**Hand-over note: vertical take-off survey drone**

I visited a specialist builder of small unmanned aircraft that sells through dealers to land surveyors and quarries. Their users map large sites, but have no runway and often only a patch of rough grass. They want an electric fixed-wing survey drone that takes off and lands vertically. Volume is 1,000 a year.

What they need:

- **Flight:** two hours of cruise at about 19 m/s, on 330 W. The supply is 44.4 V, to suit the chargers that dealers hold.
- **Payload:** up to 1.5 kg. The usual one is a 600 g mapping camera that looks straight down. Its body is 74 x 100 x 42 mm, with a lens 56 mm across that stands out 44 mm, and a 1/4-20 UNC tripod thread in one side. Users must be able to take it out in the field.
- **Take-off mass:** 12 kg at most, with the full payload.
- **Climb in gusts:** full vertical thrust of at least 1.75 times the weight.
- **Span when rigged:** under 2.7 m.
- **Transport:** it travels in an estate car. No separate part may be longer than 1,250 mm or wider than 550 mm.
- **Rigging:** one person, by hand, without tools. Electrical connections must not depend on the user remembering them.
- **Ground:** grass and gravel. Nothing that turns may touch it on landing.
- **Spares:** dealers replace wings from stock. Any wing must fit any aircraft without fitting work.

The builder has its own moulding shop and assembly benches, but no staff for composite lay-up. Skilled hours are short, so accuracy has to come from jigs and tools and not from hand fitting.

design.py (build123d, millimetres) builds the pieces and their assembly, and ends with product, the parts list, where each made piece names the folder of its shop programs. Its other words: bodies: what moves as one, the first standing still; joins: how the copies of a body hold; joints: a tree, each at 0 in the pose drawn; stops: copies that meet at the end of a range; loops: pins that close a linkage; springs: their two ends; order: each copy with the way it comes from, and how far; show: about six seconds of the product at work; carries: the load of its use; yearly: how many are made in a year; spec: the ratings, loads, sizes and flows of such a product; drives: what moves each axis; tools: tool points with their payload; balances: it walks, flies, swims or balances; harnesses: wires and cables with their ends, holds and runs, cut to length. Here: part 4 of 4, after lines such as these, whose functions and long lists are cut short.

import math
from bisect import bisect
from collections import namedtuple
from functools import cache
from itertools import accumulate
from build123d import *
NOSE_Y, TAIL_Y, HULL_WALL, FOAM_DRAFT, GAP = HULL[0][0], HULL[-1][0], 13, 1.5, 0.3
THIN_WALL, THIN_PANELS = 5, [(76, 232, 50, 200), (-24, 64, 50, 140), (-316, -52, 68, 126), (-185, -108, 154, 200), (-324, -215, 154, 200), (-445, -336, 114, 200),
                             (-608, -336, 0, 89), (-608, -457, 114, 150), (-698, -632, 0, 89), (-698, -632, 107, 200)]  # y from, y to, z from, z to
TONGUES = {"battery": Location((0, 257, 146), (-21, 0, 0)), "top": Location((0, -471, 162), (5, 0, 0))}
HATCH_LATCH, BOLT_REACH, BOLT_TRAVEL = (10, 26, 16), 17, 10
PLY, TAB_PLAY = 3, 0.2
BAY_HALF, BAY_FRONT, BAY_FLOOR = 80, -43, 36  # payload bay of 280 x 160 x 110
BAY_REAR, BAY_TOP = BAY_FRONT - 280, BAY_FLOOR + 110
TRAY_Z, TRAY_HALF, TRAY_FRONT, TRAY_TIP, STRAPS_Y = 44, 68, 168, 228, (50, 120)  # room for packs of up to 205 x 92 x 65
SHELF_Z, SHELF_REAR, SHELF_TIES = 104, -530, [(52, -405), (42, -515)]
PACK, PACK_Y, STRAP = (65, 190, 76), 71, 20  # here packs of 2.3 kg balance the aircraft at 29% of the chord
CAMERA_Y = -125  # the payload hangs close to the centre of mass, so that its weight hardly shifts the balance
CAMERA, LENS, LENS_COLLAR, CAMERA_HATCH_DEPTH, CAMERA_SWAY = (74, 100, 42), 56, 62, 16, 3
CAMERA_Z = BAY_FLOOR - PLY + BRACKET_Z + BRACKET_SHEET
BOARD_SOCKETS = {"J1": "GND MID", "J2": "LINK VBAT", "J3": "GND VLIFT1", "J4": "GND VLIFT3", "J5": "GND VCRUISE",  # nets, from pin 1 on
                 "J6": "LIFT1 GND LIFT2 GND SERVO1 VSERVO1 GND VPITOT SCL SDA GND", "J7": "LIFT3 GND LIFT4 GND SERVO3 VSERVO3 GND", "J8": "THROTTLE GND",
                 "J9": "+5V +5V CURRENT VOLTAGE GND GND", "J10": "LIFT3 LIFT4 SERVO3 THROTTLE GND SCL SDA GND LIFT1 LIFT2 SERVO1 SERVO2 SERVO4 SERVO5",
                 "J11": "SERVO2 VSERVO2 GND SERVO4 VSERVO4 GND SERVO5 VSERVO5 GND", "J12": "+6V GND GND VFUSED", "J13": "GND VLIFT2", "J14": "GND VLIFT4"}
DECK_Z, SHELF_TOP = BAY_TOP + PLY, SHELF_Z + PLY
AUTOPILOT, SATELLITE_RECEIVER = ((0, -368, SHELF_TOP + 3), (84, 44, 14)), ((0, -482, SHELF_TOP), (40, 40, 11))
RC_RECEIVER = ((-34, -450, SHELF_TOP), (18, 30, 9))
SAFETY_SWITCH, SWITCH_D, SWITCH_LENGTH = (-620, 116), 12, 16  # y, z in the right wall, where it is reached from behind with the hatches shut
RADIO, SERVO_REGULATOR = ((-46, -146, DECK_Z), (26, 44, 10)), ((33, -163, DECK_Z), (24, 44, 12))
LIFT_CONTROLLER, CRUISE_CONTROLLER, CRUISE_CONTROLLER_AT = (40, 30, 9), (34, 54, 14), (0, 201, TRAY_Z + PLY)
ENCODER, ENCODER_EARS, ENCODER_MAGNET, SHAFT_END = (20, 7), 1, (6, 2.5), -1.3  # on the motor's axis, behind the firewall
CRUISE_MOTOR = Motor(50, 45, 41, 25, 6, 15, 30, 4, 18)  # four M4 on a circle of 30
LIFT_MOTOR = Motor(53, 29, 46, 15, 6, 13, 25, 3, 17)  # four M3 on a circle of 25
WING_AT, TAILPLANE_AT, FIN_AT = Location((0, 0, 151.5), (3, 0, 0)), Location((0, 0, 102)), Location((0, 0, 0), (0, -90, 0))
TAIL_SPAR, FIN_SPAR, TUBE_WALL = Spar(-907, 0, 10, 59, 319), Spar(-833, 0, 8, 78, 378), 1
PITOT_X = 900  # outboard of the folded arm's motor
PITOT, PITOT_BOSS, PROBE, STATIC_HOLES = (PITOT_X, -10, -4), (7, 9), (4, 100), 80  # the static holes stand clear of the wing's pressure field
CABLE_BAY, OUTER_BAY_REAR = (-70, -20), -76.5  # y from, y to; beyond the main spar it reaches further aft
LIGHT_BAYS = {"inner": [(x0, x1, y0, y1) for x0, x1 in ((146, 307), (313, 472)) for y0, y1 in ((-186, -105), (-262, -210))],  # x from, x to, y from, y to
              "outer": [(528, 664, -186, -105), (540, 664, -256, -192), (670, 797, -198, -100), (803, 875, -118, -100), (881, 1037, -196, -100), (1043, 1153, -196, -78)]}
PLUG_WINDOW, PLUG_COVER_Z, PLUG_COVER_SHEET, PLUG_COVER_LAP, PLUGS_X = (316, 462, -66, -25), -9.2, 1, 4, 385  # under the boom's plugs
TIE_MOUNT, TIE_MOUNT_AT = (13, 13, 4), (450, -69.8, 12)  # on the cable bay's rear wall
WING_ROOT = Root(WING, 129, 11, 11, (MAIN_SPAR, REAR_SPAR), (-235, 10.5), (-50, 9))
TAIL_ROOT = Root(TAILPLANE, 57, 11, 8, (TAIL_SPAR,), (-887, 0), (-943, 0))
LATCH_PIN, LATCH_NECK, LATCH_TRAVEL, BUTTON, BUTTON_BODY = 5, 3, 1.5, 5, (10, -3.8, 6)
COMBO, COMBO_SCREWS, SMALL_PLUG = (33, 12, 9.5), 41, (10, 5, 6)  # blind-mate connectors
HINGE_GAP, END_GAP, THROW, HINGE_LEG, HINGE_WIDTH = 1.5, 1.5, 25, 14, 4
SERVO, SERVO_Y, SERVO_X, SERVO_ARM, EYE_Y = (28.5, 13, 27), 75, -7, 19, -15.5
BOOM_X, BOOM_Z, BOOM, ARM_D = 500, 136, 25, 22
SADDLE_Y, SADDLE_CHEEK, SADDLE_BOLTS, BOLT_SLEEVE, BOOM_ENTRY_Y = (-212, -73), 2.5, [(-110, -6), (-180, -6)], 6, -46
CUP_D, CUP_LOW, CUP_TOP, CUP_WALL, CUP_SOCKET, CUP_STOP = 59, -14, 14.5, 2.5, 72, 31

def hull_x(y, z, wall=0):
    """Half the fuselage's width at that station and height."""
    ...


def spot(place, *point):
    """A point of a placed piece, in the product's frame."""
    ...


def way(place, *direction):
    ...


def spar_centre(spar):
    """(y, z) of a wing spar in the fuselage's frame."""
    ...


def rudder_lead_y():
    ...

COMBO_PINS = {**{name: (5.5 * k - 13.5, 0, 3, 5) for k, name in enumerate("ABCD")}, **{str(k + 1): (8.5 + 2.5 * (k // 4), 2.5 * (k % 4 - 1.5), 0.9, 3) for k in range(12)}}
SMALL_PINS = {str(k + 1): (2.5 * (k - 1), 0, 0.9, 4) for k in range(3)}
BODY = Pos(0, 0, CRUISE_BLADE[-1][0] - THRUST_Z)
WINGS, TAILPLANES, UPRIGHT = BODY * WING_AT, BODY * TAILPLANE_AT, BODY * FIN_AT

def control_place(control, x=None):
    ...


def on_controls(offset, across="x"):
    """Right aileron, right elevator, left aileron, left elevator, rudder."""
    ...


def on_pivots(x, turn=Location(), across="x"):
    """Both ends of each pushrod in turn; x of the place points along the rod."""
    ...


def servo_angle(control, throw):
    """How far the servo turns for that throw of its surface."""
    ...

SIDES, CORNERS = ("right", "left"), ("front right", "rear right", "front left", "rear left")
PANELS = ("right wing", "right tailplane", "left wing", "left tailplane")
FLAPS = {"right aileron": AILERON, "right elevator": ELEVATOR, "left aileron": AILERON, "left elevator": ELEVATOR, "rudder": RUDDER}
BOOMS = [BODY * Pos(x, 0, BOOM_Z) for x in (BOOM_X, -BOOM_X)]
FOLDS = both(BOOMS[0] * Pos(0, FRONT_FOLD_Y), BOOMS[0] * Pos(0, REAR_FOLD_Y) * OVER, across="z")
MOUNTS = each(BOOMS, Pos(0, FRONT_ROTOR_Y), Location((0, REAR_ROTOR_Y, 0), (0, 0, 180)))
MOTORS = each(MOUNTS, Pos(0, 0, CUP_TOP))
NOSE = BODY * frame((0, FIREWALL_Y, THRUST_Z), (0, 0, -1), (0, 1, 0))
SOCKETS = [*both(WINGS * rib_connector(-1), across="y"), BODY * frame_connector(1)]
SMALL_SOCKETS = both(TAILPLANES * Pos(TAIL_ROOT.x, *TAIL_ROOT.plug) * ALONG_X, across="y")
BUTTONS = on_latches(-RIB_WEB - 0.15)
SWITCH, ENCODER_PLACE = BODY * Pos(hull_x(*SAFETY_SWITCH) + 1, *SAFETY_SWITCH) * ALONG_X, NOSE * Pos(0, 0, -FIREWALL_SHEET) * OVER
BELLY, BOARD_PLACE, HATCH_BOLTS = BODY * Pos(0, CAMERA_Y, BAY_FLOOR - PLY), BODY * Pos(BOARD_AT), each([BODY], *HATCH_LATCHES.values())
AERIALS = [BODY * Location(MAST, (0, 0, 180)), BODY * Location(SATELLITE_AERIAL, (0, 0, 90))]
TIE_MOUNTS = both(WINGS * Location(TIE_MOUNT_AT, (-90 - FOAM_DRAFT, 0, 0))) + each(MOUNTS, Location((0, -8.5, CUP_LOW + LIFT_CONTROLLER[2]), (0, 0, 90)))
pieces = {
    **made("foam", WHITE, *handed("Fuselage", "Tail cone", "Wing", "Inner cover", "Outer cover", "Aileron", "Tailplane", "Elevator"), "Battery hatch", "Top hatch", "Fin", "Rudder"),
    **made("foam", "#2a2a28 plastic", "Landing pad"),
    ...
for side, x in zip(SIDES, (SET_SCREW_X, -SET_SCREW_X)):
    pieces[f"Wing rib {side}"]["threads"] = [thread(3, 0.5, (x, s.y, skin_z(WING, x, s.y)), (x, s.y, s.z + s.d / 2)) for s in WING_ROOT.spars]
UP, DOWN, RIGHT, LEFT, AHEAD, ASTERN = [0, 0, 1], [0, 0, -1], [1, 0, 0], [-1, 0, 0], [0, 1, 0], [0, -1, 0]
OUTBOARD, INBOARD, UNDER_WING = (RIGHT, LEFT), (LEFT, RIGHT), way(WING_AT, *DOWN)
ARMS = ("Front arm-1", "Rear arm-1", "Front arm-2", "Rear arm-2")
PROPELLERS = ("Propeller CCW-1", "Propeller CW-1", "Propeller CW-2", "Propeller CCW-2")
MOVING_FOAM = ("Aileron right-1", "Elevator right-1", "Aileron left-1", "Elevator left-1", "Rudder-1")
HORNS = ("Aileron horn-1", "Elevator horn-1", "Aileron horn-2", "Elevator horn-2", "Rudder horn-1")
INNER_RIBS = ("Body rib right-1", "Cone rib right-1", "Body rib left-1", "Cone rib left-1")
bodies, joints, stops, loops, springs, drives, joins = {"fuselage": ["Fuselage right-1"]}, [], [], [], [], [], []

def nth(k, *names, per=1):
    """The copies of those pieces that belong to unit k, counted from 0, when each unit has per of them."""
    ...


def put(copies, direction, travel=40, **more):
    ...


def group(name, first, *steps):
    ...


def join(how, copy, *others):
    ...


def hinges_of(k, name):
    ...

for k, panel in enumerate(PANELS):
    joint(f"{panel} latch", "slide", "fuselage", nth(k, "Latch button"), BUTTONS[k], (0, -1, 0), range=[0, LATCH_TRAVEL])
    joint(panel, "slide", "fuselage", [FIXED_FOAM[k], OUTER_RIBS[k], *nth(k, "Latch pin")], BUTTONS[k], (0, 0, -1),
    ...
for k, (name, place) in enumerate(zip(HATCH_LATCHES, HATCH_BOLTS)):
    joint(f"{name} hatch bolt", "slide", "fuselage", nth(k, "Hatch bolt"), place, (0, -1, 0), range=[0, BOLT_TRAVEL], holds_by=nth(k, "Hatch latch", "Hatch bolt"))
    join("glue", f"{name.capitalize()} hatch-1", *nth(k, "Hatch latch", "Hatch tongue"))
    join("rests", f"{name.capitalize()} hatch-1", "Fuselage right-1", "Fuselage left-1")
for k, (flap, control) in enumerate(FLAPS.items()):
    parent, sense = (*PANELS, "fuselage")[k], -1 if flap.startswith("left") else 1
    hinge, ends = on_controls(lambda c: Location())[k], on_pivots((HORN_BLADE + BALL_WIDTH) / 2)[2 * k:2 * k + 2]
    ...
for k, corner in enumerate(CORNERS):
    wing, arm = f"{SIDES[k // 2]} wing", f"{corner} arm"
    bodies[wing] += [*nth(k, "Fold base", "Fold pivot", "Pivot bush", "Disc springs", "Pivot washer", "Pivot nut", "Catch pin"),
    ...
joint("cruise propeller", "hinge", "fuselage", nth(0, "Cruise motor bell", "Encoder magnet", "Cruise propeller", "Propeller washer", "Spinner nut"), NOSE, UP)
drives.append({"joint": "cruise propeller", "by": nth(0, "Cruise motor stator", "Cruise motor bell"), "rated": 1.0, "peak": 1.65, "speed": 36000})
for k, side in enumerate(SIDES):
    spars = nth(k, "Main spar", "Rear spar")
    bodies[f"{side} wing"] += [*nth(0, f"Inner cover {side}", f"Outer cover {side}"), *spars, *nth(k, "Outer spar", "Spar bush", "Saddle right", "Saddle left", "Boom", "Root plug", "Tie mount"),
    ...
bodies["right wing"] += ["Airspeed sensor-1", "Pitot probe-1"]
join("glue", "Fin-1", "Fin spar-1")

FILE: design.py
for name in ("Main", "Rear", "Tail"):
    join("rests", f"{name} joiner-1", f"{name} sleeve-1")  # it slides in, and is shut in endwise by the two panels
join("press", "Floor-1", "Tee nut-1", "Tee nut-2")  # their prongs bite into the plywood
join("press", "Deck-1", *nth(0, "Board nut", per=4))
join("press", "Fuselage frame-1", "Insert-1", "Insert-2")  # knurled, and melted in

for glued in (("Fuselage right-1", "Fuselage left-1"), ("Tail cone right-1", "Tail cone left-1"), ("Wing right-1", "Airspeed sensor-1"),
              ("Bulkhead-1", "Floor-1", "Battery tray-1", "Deck-1"), ("Bulkhead-2", "Floor-1", "Avionics shelf-1"), ("Battery tray-1", "Cruise controller-1", "Pack stop-1", "Pack buffer-1"),
              ("Deck-1", "Telemetry radio-1", "Servo regulator-1"), ("Damping pad-1", "Autopilot-1"), ("Cruise motor bell-1", "Encoder magnet-1"), ("Fuselage right-1", "Safety switch-1"),
              ("Avionics shelf-1", "Damping pad-1", "Satellite receiver-1", "RC receiver-1")):
    join("glue", *glued)


def control_steps(k):
    """Servo, cover, hinges, surface and pushrod."""
    flap, control = list(FLAPS.items())[k]
    hinge, ends = on_controls(lambda c: Location())[k], on_pivots(0, across="y")[2 * k:2 * k + 2]
    horn_side = math.copysign(1, control.tilt)
    return [put(nth(k, "Servo", "Servo arm"), way(hinge, *DOWN)), put(nth(k, "Servo cover"), way(hinge, *DOWN)),
            *(put(list(pair), way(hinge, 0, 0, control.slots), 25) for pair in zip(hinges_of(k, "Hinge fork"), hinges_of(k, "Hinge eye"))),
            group(flap, MOVING_FOAM[k], put(HORNS[k], way(hinge, 0, 0, horn_side))), put(f"@{flap}", way(hinge, *ASTERN), 100),
            group(f"{flap} pushrod", f"Pushrod-{k + 1}",
                  *(put(nth(2 * k + n, *names), way(ends[n], *LEFT), 15) for n in (0, 1) for names in (["Rod nut"], ["Ball link", "Link ball"]))),
            put(f"@{flap} pushrod", way(hinge, *DOWN)), put(nth(k, "Link screw", per=2), way(ends[0], *UP), 15), put(nth(k, "Link nut", per=2), way(ends[0], *DOWN), 10)]


def arm_steps(k):
    fold, mount, name = FOLDS[k], MOUNTS[k], CORNERS[k]
    return [put(nth(k, "Fold base"), way(fold, *AHEAD), 60), put(nth(k, "Catch pin"), DOWN), put(nth(2 * k, "Fold grommet"), way(fold, *AHEAD)),
            *(put(screw, way(fold, *side), 15) for screw, side in zip(nth(k, "Boom screw", per=2), (UP, DOWN))),
            group(f"{name} arm", f"Fold socket-{k + 1}", put(nth(2 * k + 1, "Fold grommet"), way(fold, *ASTERN)), put(ARMS[k], way(fold, *AHEAD)),
                  *(put(screw, way(fold, *side), 15) for screw, side in zip(nth(k, "Arm screw", per=2), (UP, DOWN))),
                  put(nth(k, "Motor mount"), way(fold, *AHEAD), 60), put(nth(k, "Key screw"), DOWN, 15),
                  put(nth(2 * k, "Clamp washer", per=2), way(mount, *RIGHT)), put(nth(2 * k + 1, "Clamp washer", per=2), way(mount, *LEFT)),
                  put(nth(k, "Clamp screw", per=2), way(mount, *RIGHT)), put(nth(k, "Clamp nut", per=2), way(mount, *LEFT)),
                  put(nth(k, "Lift motor base", "Lift motor stator", "Lift motor bell") + nth(k, "Lift motor bearing", per=2), UP),
                  put(nth(k, "Lift motor washer", per=4), DOWN), put(nth(k, "Lift motor screw", per=4), DOWN)),
            put(f"@{name} arm", way(fold, *AHEAD)), put(nth(k, "Friction washer", per=2), way(fold, *RIGHT), 15),
            *(put(copy, way(fold, *UP)) for copy in nth(k, "Pivot bush", "Disc springs", "Fold pivot")),
            *(put(copy, way(fold, *DOWN), 15) for copy in nth(k, "Pivot washer", "Pivot nut")),
            put(nth(k, "Catch spring"), way(fold, *LEFT), 20), put(nth(k, "Fold catch"), way(fold, *LEFT), 20), put(nth(k, "Catch pivot"), DOWN)]


def lid_steps(k):
    return [group(f"{CORNERS[k]} lid", f"Mount lid-{k + 1}", put(nth(k, "Lift controller"), UP), put(nth(k + 2, "Tie mount"), UP)),
            put(f"@{CORNERS[k]} lid", DOWN), put(nth(k, "Lid screw", per=2), DOWN)]


def wing_group(k):
    side, out, back = SIDES[k], OUTBOARD[k], INBOARD[k]
    return group(
        f"{side} wing", f"Wing {side}-1",
        group(f"{side} spars", f"Main spar-{k + 1}", put(nth(k, "Saddle right"), RIGHT, 400), put(nth(k, "Saddle left"), LEFT, 400),
              put(nth(k, "Rear spar"), back, 80), put(nth(k, "Spar bush"), out, 70), put(nth(k, "Outer spar"), out, 70)),
        put(f"@{side} spars", UNDER_WING, 60),
        group(f"{side} wing rib", f"Wing rib {side}-1", put(nth(2 * k, "Latch pin"), out)),
        put(f"@{side} wing rib", back), put(nth(k, "Spar screw", per=2), way(WING_AT, *UP)),
        group(f"{side} root plug", f"Root plug-{k + 1}"), put(f"@{side} root plug", back), put(nth(k + 3, "Connector screw", per=2), back),
        put(nth(k, "Tie mount"), UNDER_WING), *([put("Airspeed sensor-1", UNDER_WING)] if side == "right" else []),
        group(f"{side} boom", f"Boom-{k + 1}", put(nth(k, "Bolt sleeve", per=2), out), put(nth(k, "Boom grommet"), UP), *arm_steps(2 * k), *arm_steps(2 * k + 1)),
        put(f"@{side} boom", DOWN, 80), put(nth(k, "Saddle bolt", per=2), out, 50), put(nth(k, "Saddle nut", per=2), back, 15),
        *control_steps(2 * k), *lid_steps(2 * k), *lid_steps(2 * k + 1), put(f"Inner cover {side}-1", UNDER_WING), put(f"Outer cover {side}-1", UNDER_WING),
        put(nth(k, "Plug cover"), UNDER_WING))


def tailplane_group(k):
    side, out = SIDES[k], OUTBOARD[k]
    return group(f"{side} tailplane", f"Tail spar-{k + 1}", put(f"Tailplane {side}-1", out, 280),
                 group(f"{side} tailplane rib", f"Tailplane rib {side}-1", put(nth(2 * k + 1, "Latch pin"), out), put(nth(k, "Tailplane plug"), out)),
                 put(f"@{side} tailplane rib", INBOARD[k]), *control_steps(2 * k + 1))


def latch_rib_steps(k):
    """The inboard rib of panel k, with its button and spring."""
    side = k // 2
    return [group(f"{PANELS[k]} root", INNER_RIBS[k], *(put(copy, INBOARD[side]) for copy in nth(k, "Latch button", "Latch spring"))), put(f"@{PANELS[k]} root", OUTBOARD[side])]


def socket_steps(k):
    """A socket goes in from the mating face, with its wires already soldered on."""
    out = way(SOCKETS[k], *UP)
    return [{"group": f"socket {k + 1}", "steps": [{"put": nth(k, "Root socket") + nth(k, "Float bush", per=2)}]}, put(f"@socket {k + 1}", out), put(nth(k, "Connector screw", per=2), out)]


def panel_step(k):
    return put(f"@{PANELS[k]}", OUTBOARD[k // 2], 450, aside={f"Latch button-{k + 1}": way(BUTTONS[k], 0, -LATCH_TRAVEL, 0)})


def hatch_steps(k):
    """The tongue goes under the roof first and the hatch swings down; its latch is glued in place, with the bolt under the plate."""
    (name, tongue), latch, toward = list(TONGUES.items())[k], HATCH_BOLTS[k], 1 if k else -1
    return [group(f"{name} hatch", f"{name.capitalize()} hatch-1", put(nth(k, "Hatch tongue"), DOWN)),
            {"put": [f"@{name} hatch"], "turn": {"at": spot(BODY * tongue, 0, 0, 12), "axis": [toward, 0, 0], "angle": 15}, "path": [[0, 22 * toward, 5], [0, 0, 120]]},
            {"put": nth(k, "Hatch latch", "Hatch bolt"), "turn": {"at": spot(latch, 0, BOLT_REACH - 4, 1.6), "axis": way(latch, *LEFT), "angle": 25},
             "path": [way(latch, 0, -10, 4.6), [0, 0, 40]]}]


# The fuselage's sleeves and each wing's spars are bonded while they sit on the two mandrels of one jig, which holds their pitch within 0.03; epoxy fills the oblong rear seats
order = [
    {"put": ["Fuselage right-1"]}, put("Stiffener-1", LEFT, 100), put("Safety switch-1", LEFT),
    group("frame", "Floor-1", put(nth(0, "Tee nut", per=2), UP), put(nth(0, "Bulkhead", per=2), UP), put("Battery tray-1", AHEAD), put(["Pack stop-1", "Pack buffer-1"], UP), put("Avionics shelf-1", ASTERN),
          put("Side plate-1", RIGHT), put("Side plate-2", LEFT),
          group("deck", "Deck-1", put(nth(0, "Board nut", per=4), DOWN, 15)), put("@deck", UP),
          put(nth(0, "Telemetry radio", "Servo regulator", "Damping pad", "Satellite receiver", "RC receiver", "Cruise controller"), UP, 80), put("Autopilot-1", UP, 80)),
    put("@frame", LEFT, 120),
    group("nose", "Firewall-1", put(nth(0, "Cruise motor base", "Cruise motor stator", "Cruise motor bell") + nth(0, "Cruise motor bearing", per=2), AHEAD),
          put("Encoder magnet-1", ASTERN), put("Parking encoder-1", ASTERN), put(nth(0, "Cruise motor screw", per=4), ASTERN), put("Nose frame-1", ASTERN), put(nth(0, "Firewall screw", per=4), AHEAD, 80),
          put(nth(0, "Firewall washer", per=4), ASTERN), put(nth(0, "Firewall nut", per=4), ASTERN)),
    put("@nose", LEFT, 60),
    *(step for k, name in enumerate(("mast foot", "aerial foot")) for step in (
        group(name, f"Aerial plate-{k + 1}", put(nth(k, "Aerial socket"), DOWN), put(nth(k, "Aerial nut"), UP)), put(f"@{name}", LEFT))),
    group("left shell", "Fuselage left-1", put("Stiffener-2", RIGHT, 100)), put("@left shell", LEFT, 120),
    put(["Main sleeve-1", "Rear sleeve-1"], RIGHT, 270), *latch_rib_steps(0), *latch_rib_steps(2),
    group("fuselage frame", "Fuselage frame-1", put(nth(0, "Insert", per=2), ASTERN)), put("@fuselage frame", ASTERN), put(nth(0, "Landing pad", per=2), DOWN),
    put(nth(0, "Board spacer", per=4), UP, 60), group("board", "Distribution board-1"), {"put": ["@board"], "path": [[0, 0, 2], [0, 150, 0], [0, 0, 80]]},
    put(nth(0, "Board screw", per=4), UP, 60), *socket_steps(0), *socket_steps(1), *socket_steps(2),
    group("tail", "Tail cone right-1",
          group("fin", "Fin spar-1", put("Fin-1", UP, 270), *control_steps(4)), put("@fin", LEFT, 80),
          put("Tail cone left-1", LEFT), put("Tail sleeve-1", RIGHT, 120), *latch_rib_steps(1), *latch_rib_steps(3),
          put("Tailplane socket-1", RIGHT), put("Tailplane socket-2", LEFT), put("Cone frame-1", AHEAD), put("Root plug-3", AHEAD), put(nth(5, "Connector screw", per=2), AHEAD)),
    put("@tail", ASTERN), put(nth(1, "Thumb screw", per=2), ASTERN, 20),
    put("Tail joiner-1", RIGHT, 400), tailplane_group(0), panel_step(1), tailplane_group(1), panel_step(3),
    put(["Main joiner-1", "Rear joiner-1"], RIGHT, 700), wing_group(0), panel_step(0), wing_group(1), panel_step(2),
    group("payload", "Camera hatch-1", put(nth(0, "Damper screw", per=4), DOWN), put(nth(0, "Damper post", per=4), UP), put(nth(0, "Camera damper", per=4), UP),
          put("Camera bracket-1", UP), put(nth(0, "Bracket screw", per=4), UP),
          put("Camera-1", UP, 90), put("Tripod screw-1", RIGHT)),
    put("@payload", DOWN, 120), put(nth(0, "Thumb screw", per=2), DOWN, 50),
    *({"put": nth(k, "Battery"), "turn": {"at": spot(BODY, 0, PACK_Y - PACK[1] / 2, TRAY_Z + PLY + 45), "axis": RIGHT, "angle": 25}, "path": [[0, 13, 3], [0, 100, 47], [0, 30, 150]]} for k in (0, 1)),
    {"put": nth(0, "Battery strap", per=2), "in_place": "tied"},
    *hatch_steps(0), *hatch_steps(1), put(["Telemetry aerial-1", "Satellite aerial-1"], UP),
    put(list(PROPELLERS), UP), put(nth(0, "Propeller plate", per=4), UP), put(nth(0, "Propeller screw", per=8), UP),
    put("Cruise propeller-1", AHEAD), put("Propeller washer-1", AHEAD), put("Spinner nut-1", AHEAD), put("Pitot probe-1", way(WING_AT, *AHEAD)),
]

# ================================================================ wiring, all
# Rails    VBUS       44.4 V, 34 A in hover, 58 A in transition, 90 A for seconds at the autopilot's limit: both packs in series on AWG8 and XT90, through a fuse of 100 A and the shunts
#          VLIFT1-4   44.4 V, 14 A rated, 23 A at the controller's limit: for each motor a fuse of 25 A, AWG14, XT60 and its own pair of 40 A root contacts
#          VCRUISE    44.4 V, 16 A rated, 25 A at the controller's limit: a fuse of 30 A, AWG12 and XT60
#          +5V        1.3 A: the board's converter of 3 A, behind a fuse of its own, for the autopilot and through it the radio and both receivers
#          VPITOT     +5V behind a resettable fuse of 0.1 A, for the airspeed sensor
#          VFUSED     44.4 V, 1.3 A at most: VBUS behind a fuse of 2 A, for the servo regulator alone
#          VSERVO1-5  6 V, 0.3 A on average, 2 A stalled: the regulator's +6V behind a resettable fuse of 1.5 A for each servo, on AWG24 and contacts of 3 A
# Lift motors 1 to 4: the controller under each, by Lift phases; supply and signal by Lift feed, Wing signals, the root lead and the boom loom
# Cruise motor: the cruise controller, by Cruise phases; Cruise supply, Throttle and Encoder lead reach that
# Servos: autopilot outputs SERVO1 to 5, by the root leads and the wings' looms, or by Tail cable, Tail loom and the elevator leads
# Airspeed sensor: I2C in the right wing's loom. Radio, receivers, camera and safety switch: a cable each to the autopilot
# The safety switch, worked from outside, blocks all ten outputs; pulling either pack's plug, under the battery hatch, cuts the supply
# Flight packs have no cut-off of their own: the autopilot reads their voltage and current, and lands on a low pack
COLOURS = {**dict.fromkeys(("VBAT", "VCRUISE", "VFUSED", "VPITOT", "+5V", "+3V3", *(f"VLIFT{n}" for n in range(1, 5))), "red"),
           **dict.fromkeys(("+6V", *(f"VSERVO{n}" for n in range(1, 6))), "orange"), "GND": "black", "SCL": "yellow", "SDA": "green"}
PACK_AMPS, LIFT_AMPS, CRUISE_AMPS, SERVO_AMPS = 40, 14.3, 15.7, 1.5  # without end: in a laden hover, and at the drives' rated torques
BOARD_IN = "Board screw-1"  # the step from which the board's sockets can be plugged
harnesses = []


def on_side(k, vector):
    """A right-hand point or direction, for side k."""
    return [-vector[0] if k else vector[0], *vector[1:]]


def end(copy, by, place, at, out, row=RIGHT, side=0, **more):
    return {"on": copy, "by": by, "at": on_side(side, spot(place, *at)), "out": on_side(side, way(place, *out)), "row": on_side(side, way(place, *row)), **more}


def inline(body, by, place, at, out, row=RIGHT, side=0, **more):
    """One half of a plug pair that lies free in that body."""
    half = end(body, by, place, at, out, row, side, **more)
    return {"body": half.pop("on"), **half}


def on_board(reference, **more):
    return {"board": "Distribution board-1", "ref": reference, **more}


def on_unit(copy, unit, by, x, facing, **more):
    """In the front (facing 1) or rear face of a bought unit."""
    at, (_, length, height) = unit
    return end(copy, by, BODY * Pos(at), (x, facing * length / 2, height / 2), (0, facing, 0), **more)


def on_top(copy, unit, by, x, y, **more):
    return end(copy, by, BODY * Pos(unit[0]), (x, y, unit[1][2]), UP, **more)


def cups(copy, place, names):
    """The solder cups behind a blind-mate socket or plug."""
    size, pins = (COMBO, COMBO_PINS) if copy.startswith("Root") else (SMALL_PLUG, SMALL_PINS)
    back = size[2] * (1 if "plug" in copy else -1)
    middle = (min(pins[n][0] for n in names) + max(pins[n][0] for n in names)) / 2
    return end(copy, "solder", place, (middle, 0, back), (0, 0, back / size[2]), pins={n: spot(place, *pins[n][:2], back) for n in names})


def servo_socket(k, **more):
    control = list(FLAPS.values())[k]
    return end(f"Servo-{k + 1}", "JST PA 3", control_place(control), (SERVO_X - SERVO[2], SERVO_Y - 7, 3 - control.drop), LEFT, AHEAD, k in (2, 3), **more)


def tape(copy, at, along):
    return {"by": "tape", "on": copy, "at": at, "along": along}


def over_the_bay(d, **places):
    """Where a bundle of diameter d is taped on top of the main sleeve, the rear sleeve and the rear bulkhead: x at each."""
    tops = {name: (f"{name.capitalize()} sleeve-1", spar_centre(spar)[0], spar_centre(spar)[1] + spar.d / 2) for name, spar in zip(("main", "rear"), WING_ROOT.spars)}
    tops["bulkhead"] = ("Bulkhead-2", BAY_REAR - PLY / 2, BAY_TOP)
    return {name: tape(copy, spot(BODY, places[name], y, z + d / 2 + GAP), ASTERN) for name, (copy, y, z) in tops.items() if name in places}


def wire(net, first, second, gauge, amps=0.01, colour=None):
    return [net, first, second, f"AWG{gauge} {colour or COLOURS.get(net, 'white')} silicone", amps]


def pin_to_pin(nets, gauge, amps=0.3):
    return [wire(net, f"a.{n}", f"b.{n}", gauge, amps if COLOURS.get(net) in ("red", "orange", "black") else 0.01) for n, net in enumerate(nets.split(), 1)]


def harness(name, after, ends, holds, runs, **conductors):
    """A run names its ends and holds in turn. With free lengths between them it lies loose; without, it is dressed along its points."""
    runs = [run if isinstance(run, dict) or any(isinstance(item, int) for item in run) else {"via": run, "dressed": True} for run in runs]
    harnesses.append({"name": name, "after": after, "ends": ends, "holds": holds, "runs": runs, **conductors})


def cable(name, after, a, b, way_round=(), holds=None, **conductors):
    """From end a to end b; its points are in the fuselage's frame."""
    harness(name, after, {"a": a, "b": b}, holds or {}, [["a", *(p if isinstance(p, (str, int)) else spot(BODY, *p) for p in way_round), "b"]], **conductors)


def phases(gauge, amps):
    return [wire(net, f"a.{n}", f"b.{n}", gauge, amps, colour) for n, (net, colour) in enumerate(zip("UVW", ("blue", "yellow", "black")), 1)]


def supply(net, gauge, amps, minus="1", plus="2"):
    return [wire("GND", "a.1", f"b.{minus}", gauge, amps), wire(net, "a.2", f"b.{plus}", gauge, amps)]


def numbered(nets):
    return [str(n + 1) for n in range(len(nets.split()))]


def wing_wire(nets, pin, first, second):
    """The wire of that signal contact at the wing's root; 5 to 7 are the servo's."""
    return wire(nets[pin - 1], first, second, 24 if 5 <= pin <= 7 else 26, SERVO_AMPS if pin in (6, 7) else 0.01)


# Power
CONTROLLER, LIFT_SOCKETS, LIFT_CONTACTS = BODY * Pos(CRUISE_CONTROLLER_AT), ("J3", "J13", "J4", "J14"), ("CD", "AB", "DC", "BA")  # minus and plus at the root
PACK_PLUG = (26, 85, 146)  # each pair lies free over its pack, where a hand closes round it
for k, side in enumerate(SIDES):
    pack, signals = (("J2", "J6"), ("J1", "J7"))[k]
    poles = [wire(net, f"a.{n}", f"b.{n}", 8, PACK_AMPS, ("black", "red")[n - 1]) for n, net in enumerate(BOARD_SOCKETS[pack].split(), 1)]
    halves = [inline("fuselage", "XT90", BODY, on_side(k, PACK_PLUG), out, mates=f"{other} {k + 1}.b", keyed="labels; the packs are alike, so a swap does no harm")
              for out, other in ((AHEAD, "Pack tail"), (ASTERN, "Pack lead"))]
    cable(f"Pack lead {k + 1}", "Battery strap-1", end(f"Battery-{k + 1}", "lead", BODY, on_side(k, (PACK_PLUG[0], 145, TRAY_Z + PLY + PACK[2])), UP, pitch=8), halves[0], wires=poles)
    cable(f"Pack tail {k + 1}", "Distribution board-1", on_board(pack, out=AHEAD), {**halves[1], "after": "Battery strap-1"}, wires=poles)
    nets = BOARD_SOCKETS[signals]
    cable(f"Wing signals {k + 1}", f"Root socket-{k + 1}", on_board(signals, after=f"@socket {k + 1}"), cups(f"Root socket-{k + 1}", SOCKETS[k], numbered(nets)),
          wires=[wing_wire(nets.split(), int(pin), f"a.{pin}", f"b.{pin}") for pin in numbered(nets)])
    cable(("Cruise supply", "Throttle")[k], BOARD_IN, on_board(("J5", "J8")[k]),
          end("Cruise controller-1", "lead", CONTROLLER, (CRUISE_CONTROLLER[0] / 2, -15, 9), RIGHT, AHEAD, k, pitch=(4.8, 1.3)[k]),
          [on_side(k, (38, 40, 158)), on_side(k, (71, 58, 131)), on_side(k, (76, 78, 97)), "wall", on_side(k, (71, 174, 90)), on_side(k, (52, 186, 58))],
          {"wall": tape(f"Fuselage {side}-1", on_side(k, spot(BODY, hull_x(105, 95, THIN_WALL) - (4.8, 2)[k], 105, 95)), AHEAD)},
          wires=pin_to_pin(BOARD_SOCKETS["J8"], 26, 0.01) if k else supply("VCRUISE", 12, CRUISE_AMPS))
for k, (socket_name, contacts) in enumerate(zip(LIFT_SOCKETS, LIFT_CONTACTS)):
    root_socket = f"Root socket-{k // 2 + 1}"
    cable(f"Lift feed {k + 1}", root_socket, on_board(socket_name, after=f"@socket {k // 2 + 1}", keyed="the feeds are alike, so a swap does no harm"),
          cups(root_socket, SOCKETS[k // 2], contacts), wires=supply(f"VLIFT{k + 1}", 14, LIFT_AMPS, *contacts))
cable("Encoder lead", "@nose", end("Parking encoder-1", "lead", ENCODER_PLACE, (0, 0, ENCODER[1]), UP, AHEAD, pitch=1.25),
      end("Cruise controller-1", "JST GH 3", CONTROLLER, (-CRUISE_CONTROLLER[0] / 2, 12, 9), LEFT, AHEAD), [(-12, 255, 90), (-34, 228, 68)], wires=pin_to_pin("+5V ANGLE GND", 28, 0.02))
cable("Cruise phases", "@nose", end("Cruise controller-1", "bullet", CONTROLLER, (0, CRUISE_CONTROLLER[1] / 2, 10), AHEAD, pitch=7),
      end("Cruise motor base-1", "lead", NOSE, (CRUISE_MOTOR.lead, 0, 0), DOWN, ASTERN, pitch=3.8), wires=phases(14, CRUISE_AMPS))
for k, mount_place in enumerate(MOUNTS):  # long enough to solder with the lid off, and laid round the capacitors
    harness(f"Lift phases {k + 1}", f"Lift motor screw-{4 * k + 1}",
            {"a": end(f"Lift controller-{k + 1}", "solder", mount_place, (-15, -5, CUP_LOW + LIFT_CONTROLLER[2]), UP, pitch=3.2),
             "b": end(f"Lift motor base-{k + 1}", "lead", MOTORS[k], (LIFT_MOTOR.lead - 0.5, 0, 0), DOWN, AHEAD, pitch=3.2)},
            {}, [["a", 82, *(spot(mount_place, *p) for p in ((-16, 9, 3), (0, 21, 1), (15, 13, 1))), "b"]], wires=phases(16, LIFT_AMPS))

# Avionics
COAX = [{"kind": "coax RG178", "d": 1.8, "from": "a", "to": "b"}]
cable("Autopilot power", BOARD_IN, on_board("J9"), on_top("Autopilot-1", AUTOPILOT, "JST GH 6", -19, 8), ["main", "rear", "bulkhead"],
      over_the_bay(3.3, main=-19, rear=-19, bulkhead=-19), wires=pin_to_pin(BOARD_SOCKETS["J9"], 26, 0.65))
cable("Autopilot outputs", BOARD_IN, on_board("J10"), on_top("Autopilot-1", AUTOPILOT, "JST GH 14", -1, 8), ["main", "rear", "bulkhead"],
      over_the_bay(4.2, main=-1, rear=-1, bulkhead=-1), wires=pin_to_pin(BOARD_SOCKETS["J10"], 28, 0.01))
cable("Servo supply", BOARD_IN, on_board("J12"), on_unit("Servo regulator-1", SERVO_REGULATOR, "lead", 0, 1, pitch=2.6), [(11, -60, 179), "main"], over_the_bay(5.6, main=9),
      wires=[wire(net, f"a.{n}", f"b.{n}", *((18, 5 * SERVO_AMPS) if n < 3 else (22, 1.3))) for n, net in enumerate(BOARD_SOCKETS["J12"].split(), 1)])
# Laid in the open right shell. Its slack lets the socket be soldered outside the frame
cable("Tail cable", "@frame", on_board("J11", after=BOARD_IN), cups("Root socket-3", SOCKETS[2], numbered(BOARD_SOCKETS["J11"])),
      [29, "main", 115, "rear", 135, "bulkhead", 100, "shelf 1", 115, "shelf 2", 115, "wall", 145, (10, -650, 80), (-20, -670, 100)],
      {**{name: {**hold, "after": BOARD_IN} for name, hold in over_the_bay(4.9, main=17, rear=17, bulkhead=40).items()},
       "wall": tape("Fuselage right-1", spot(BODY, hull_x(-620, 88, HULL_WALL) - 3, -620, 88), ASTERN),
       **{f"shelf {n}": {"tie": "Avionics shelf-1", "at": spot(BODY, *at, SHELF_TOP + 2.7), "along": ASTERN} for n, at in enumerate(SHELF_TIES, 1)}},
      wires=pin_to_pin(BOARD_SOCKETS["J11"], 24, SERVO_AMPS))
cable("Radio cable", "@fuselage frame", on_unit("Telemetry radio-1", RADIO, "JST GH 4", 4, -1), on_top("Autopilot-1", AUTOPILOT, "JST GH 4", -33, 8), ["rear", "bulkhead"],
      over_the_bay(2.3, rear=-40, bulkhead=-34), wires=pin_to_pin("+5V RX>TX TX>RX GND", 28, 0.5))
cable("Satellite cable", "Autopilot-1", on_unit("Satellite receiver-1", SATELLITE_RECEIVER, "lead", 0, 1, pitch=1.25), on_unit("Autopilot-1", AUTOPILOT, "JST GH 6", 0, -1),
      wires=pin_to_pin("+5V RX>TX TX>RX SCL SDA GND", 28, 0.2))
cable("Receiver cable", "Autopilot-1", on_unit("RC receiver-1", RC_RECEIVER, "JST GH 3", 0, 1), on_unit("Autopilot-1", AUTOPILOT, "JST GH 3", -30, -1),
      wires=pin_to_pin("+5V SBUS GND", 28, 0.1))
cable("Switch lead", "@frame", end("Safety switch-1", "lead", SWITCH, (0, 0, -SWITCH_LENGTH), DOWN, AHEAD, pitch=1.25), on_unit("Autopilot-1", AUTOPILOT, "JST GH 5", 26, -1),
      [(27, -605, 114), "shelf"], {"shelf": tape("Avionics shelf-1", spot(BODY, 27, -510, SHELF_TOP + 1.6), AHEAD)}, wires=pin_to_pin("+3V3 SAFETY LAMP BUZZER GND", 28, 0.05))
# Taped to the frame on the bench. Its free end reaches out of the belly, where the camera is plugged in
cable("Camera trigger", "Autopilot-1", end("Camera-1", "micro USB", BODY * Pos(0, CAMERA_Y, CAMERA_Z), (10, -CAMERA[1] / 2, 34), ASTERN, after="@payload"),
      on_unit("Autopilot-1", AUTOPILOT, "JST GH 2", 10, 1), [105, (-20, -222, 70), "floor", 130, "bulkhead", 19],
      {"floor": tape("Floor-1", spot(BODY, 10, -235, BAY_FLOOR + 1.2), ASTERN), "bulkhead": tape("Bulkhead-2", spot(BODY, 10, BAY_REAR - PLY / 2, 119.2), ASTERN)},
      wires=[wire("SHUTTER", "a.4", "b.1", 28), wire("GND", "a.5", "b.2", 28)])
cable("Mast coax", BOARD_IN, on_top("Telemetry radio-1", RADIO, "U.FL", 8, 10, exit=AHEAD), end("Aerial socket-1", "lead", AERIALS[0], (7, 0, -7.5), RIGHT, AHEAD),
      ["main", (-30, 5, 174)], over_the_bay(1.8, main=-33), cables=COAX)
cable("Satellite coax", "@aerial foot", on_top("Satellite receiver-1", SATELLITE_RECEIVER, "U.FL", 0, 0, exit=ASTERN),
      end("Aerial socket-2", "lead", AERIALS[1], (7, 0, -7.5), RIGHT, AHEAD), cables=COAX)

# Wings. The root lead is soldered to its plug on the bench and fed in through the rib; above the plug cover it meets the looms of boom and wing in four plug pairs
for k, side in enumerate(SIDES):
    in_wing, in_boom = (lambda *p: on_side(k, spot(WINGS, *p))), (lambda y, z: spot(BOOMS[k], 0, y, z))
    signals, bay_y, wing = BOARD_SOCKETS[("J6", "J7")[k]], WING_ROOT.plug[0], f"Wing {side}-1"
    nets, (lead, boom_loom, wing_loom) = signals.split(), (f"{side.capitalize()} {name}" for name in ("root lead", "boom loom", "wing loom"))
    pairs = {"rear power": ("XT60", -63, boom_loom), "front power": ("XT60", -52, boom_loom), "throttles": ("JST PA 4", -42, boom_loom),
             "outboard": (f"JST PA {len(nets) - 4}", -32, wing_loom)}  # kind, y, and the loom that it leads to
    inner, outer = ({name: inline(f"{side} wing", by, WINGS, (PLUGS_X, y, 4), out, UP, k, mates=f"{loom if out is LEFT else lead}.{name}", keyed="labels")
                     for name, (by, y, loom) in pairs.items()} for out in (LEFT, RIGHT))

    wires = [wing_wire(nets, pin, f"root.{pin}", f"throttles.{pin}" if pin < 5 else f"outboard.{pin - 4}") for pin in range(1, len(nets) + 1)]
    for n, name in enumerate(("front", "rear")):
        minus, plus = LIFT_CONTACTS[2 * k + n]
        wires += [wire("GND", f"root.{minus}", f"{name} power.1", 14, LIFT_AMPS), wire(f"VLIFT{2 * k + n + 1}", f"root.{plus}", f"{name} power.2", 14, LIFT_AMPS)]
    fed_in = {"after": f"@{side} root plug"}
    harness(lead, f"Root plug-{k + 1}", {"root": cups(f"Root plug-{k + 1}", SOCKETS[k], [*"ABCD", *numbered(signals)]), **{name: {**half, **fed_in} for name, half in inner.items()}},
            {"wall": {**tape(wing, in_wing(PLUG_WINDOW[0] + 6, CABLE_BAY[0] + 6.2, 8), OUTBOARD[k]), **fed_in}}, [["root", "wall"], *(["wall", name] for name in pairs)], wires=wires)

    ends = {name: half for name, half in outer.items() if name != "outboard"}
    holds = {"boom": {"tie": f"Tie mount-{k + 1}", "at": spot(TIE_MOUNTS[k], 0, 0, TIE_MOUNT[2] + 5), "along": OUTBOARD[k]}}
    runs, wires = [[name, "boom"] for name in ends], []
    for n, (name, forward, length) in enumerate((("front", 1, 464), ("rear", -1, 556))):  # down into the boom and through the fold, with slack for that
        ends[name] = end(f"Lift controller-{2 * k + n + 1}", "solder", MOUNTS[2 * k + n], (0, 7, 3), ASTERN, pitch=2.6)
        holds[f"{name} grip"] = {"tie": f"Tie mount-{2 * k + n + 3}", "at": spot(TIE_MOUNTS[2 * k + n + 2], 0, 0, TIE_MOUNT[2] + 4.2), "along": way(MOUNTS[2 * k + n], *AHEAD),
                                 "after": f"Tie mount-{2 * k + n + 3}"}  # soldered and tied with the fold's slack drawn out of the cup
        runs += [{"via": ["boom", length, in_wing(492, BOOM_ENTRY_Y + 3 * forward, 5), in_boom(BOOM_ENTRY_Y + 24 * forward, 3), in_boom(BOOM_ENTRY_Y + 56 * forward, 2),
                          spot(FOLDS[2 * k + n], 0, 0, 0), spot(MOUNTS[2 * k + n], 0, -CUP_SOCKET, 0), f"{name} grip"], "cover": "braid"}, [f"{name} grip", name]]
        wires += [wire(f"VLIFT{2 * k + n + 1}", f"{name} power.2", f"{name}.1", 14, LIFT_AMPS), wire(nets[2 * n], f"throttles.{2 * n + 1}", f"{name}.2", 26),
                  wire("GND", f"throttles.{2 * n + 2}", f"{name}.3", 26), wire("GND", f"{name} power.1", f"{name}.4", 14, LIFT_AMPS)]
    harness(boom_loom, f"Servo-{2 * k + 1}", ends, holds, runs, wires=wires)

    ends = {"outboard": outer["outboard"], "servo": servo_socket(2 * k)}
    taped = {"beyond": (590, OUTER_BAY_REAR + 2.3), "outer": (680, OUTER_BAY_REAR + 2.3), "bay": (745, LIGHT_BAYS["outer"][2][2] + 1.9)}  # on the bays' rear walls
    holds = {**{name: tape(wing, in_wing(*at, 9), OUTBOARD[k]) for name, at in taped.items()}, "groove": tape(wing, in_wing(721, -97, 8), ASTERN)}
    runs = [["outboard", in_wing(BOOM_X - 30, -26, 8), in_wing(BOOM_X + 25, -26, 8), "beyond", "outer", in_wing(712, -66, 8), in_wing(721, -78, 6), "groove",
             in_wing(721, -188, 8), "bay", in_wing(778, -160, 5), "servo"]]
    if side == "right":
        ends["pitot"] = end("Airspeed sensor-1", "JST GH 4", WINGS * Pos(PITOT), (0, -14, 8.7), ASTERN)
        holds["far"] = tape(wing, in_wing(810, OUTER_BAY_REAR + 1.8, 9), RIGHT)
        runs.append(["outer", "far", in_wing(PITOT_X, bay_y, 7), "pitot"])
    harness(wing_loom, f"Servo-{2 * k + 1}", ends, holds, runs,
            wires=[wing_wire(nets, pin, f"outboard.{pin - 4}", f"servo.{pin - 4}" if pin < 8 else f"pitot.{pin - 7}") for pin in range(5, len(nets) + 1)])
    cable(f"Elevator lead {k + 1}", f"Tailplane plug-{k + 1}", cups(f"Tailplane plug-{k + 1}", SMALL_SOCKETS[k], "123"), servo_socket(2 * k + 1, after=f"Servo-{2 * k + 2}"),
          wires=pin_to_pin(f"SERVO{2 * k + 2} VSERVO{2 * k + 2} GND", 24, SERVO_AMPS))

# Laid and taped in the open right half of the cone. Its ends are led out through the ribs and the frame, and soldered outside; the slack goes back in with each connector
harness("Tail loom", "@fin",
        {"root": cups("Root plug-3", SOCKETS[2], numbered(BOARD_SOCKETS["J11"])), "rudder": servo_socket(4),
         **{side: cups(f"Tailplane socket-{k + 1}", SMALL_SOCKETS[k], "123") for k, side in enumerate(SIDES)}},
        {name: tape("Tail cone right-1", spot(BODY, 9, y, z), ASTERN) for name, y, z in (("front", -818, 83), ("floor", -848, 86))},
        [["root", 145, spot(BODY, -24, -755, 100), spot(BODY, 24, -785, 98), "front"], ["front", "floor"], ["floor", spot(BODY, 1, rudder_lead_y(), 90), "rudder"],
         *(["floor", 150, *(on_side(k, spot(BODY, *p)) for p in ((22, -868, 106), (8, -885, 112), (16, -895, 94), (5, TAIL_SPAR.y, 92), (5, TAIL_ROOT.plug[0], 102))), side]
           for k, side in enumerate(SIDES))],
        wires=[wire(net, f"root.{n + 1}", f"{(*SIDES, 'rudder')[n // 3]}.{n % 3 + 1}", 24, SERVO_AMPS if n % 3 else 0.01) for n, net in enumerate(BOARD_SOCKETS["J11"].split())])


def stick(roll, pitch, yaw):
    """The servos' angles for these shares of full throw."""
    throws = (roll, pitch, -roll, pitch, yaw)
    return {f"{flap} servo": servo_angle(control, share * (THROW - 1)) for (flap, control), share in zip(FLAPS.items(), throws)}


def lift(turns):
    return {f"{corner} rotor": 360 * turns for corner in CORNERS}


product = {
    "name": "VTOL fixed-wing survey drone",
    "yearly": 1000,
    "pieces": pieces, "bodies": bodies, "joins": joins, "joints": joints, "stops": stops, "loops": loops, "springs": springs,
    "drives": drives, "harnesses": harnesses, "order": order,
    "tools": [{"on": "Camera bracket-1", "at": spot(BODY, 0, CAMERA_Y, CAMERA_Z), "payload_kg": 1.5}],
    "balances": True,
    "show": [{"move": lift(4), "seconds": 1.5, "steady": True},
             {"move": {**lift(7), "cruise propeller": 1080, **stick(0, -1, 0)}, "seconds": 1.2, "steady": True},
             {"move": {"cruise propeller": 2160, **stick(1, 0, 1)}, "seconds": 1.1, "steady": True},
             {"move": {"cruise propeller": 3240, **stick(-1, 1, -1)}, "seconds": 1.2, "steady": True},
             {"move": {**lift(9), "cruise propeller": 3960, **stick(0, 0, 0)}, "seconds": 1, "steady": True}],
    "carries": [{"on": ["Camera bracket-1"], "newtons": 15}],
    "spec": {"size": [2430, None, None],
             "grams": 10800,
             "volts": 44.4, "watts": 330, "run_hours": 2,
             "loads": [{"on": f"Lift motor base-{k + 1}", "newtons": 57, "way": UP} for k in range(4)]},  # full thrust
}
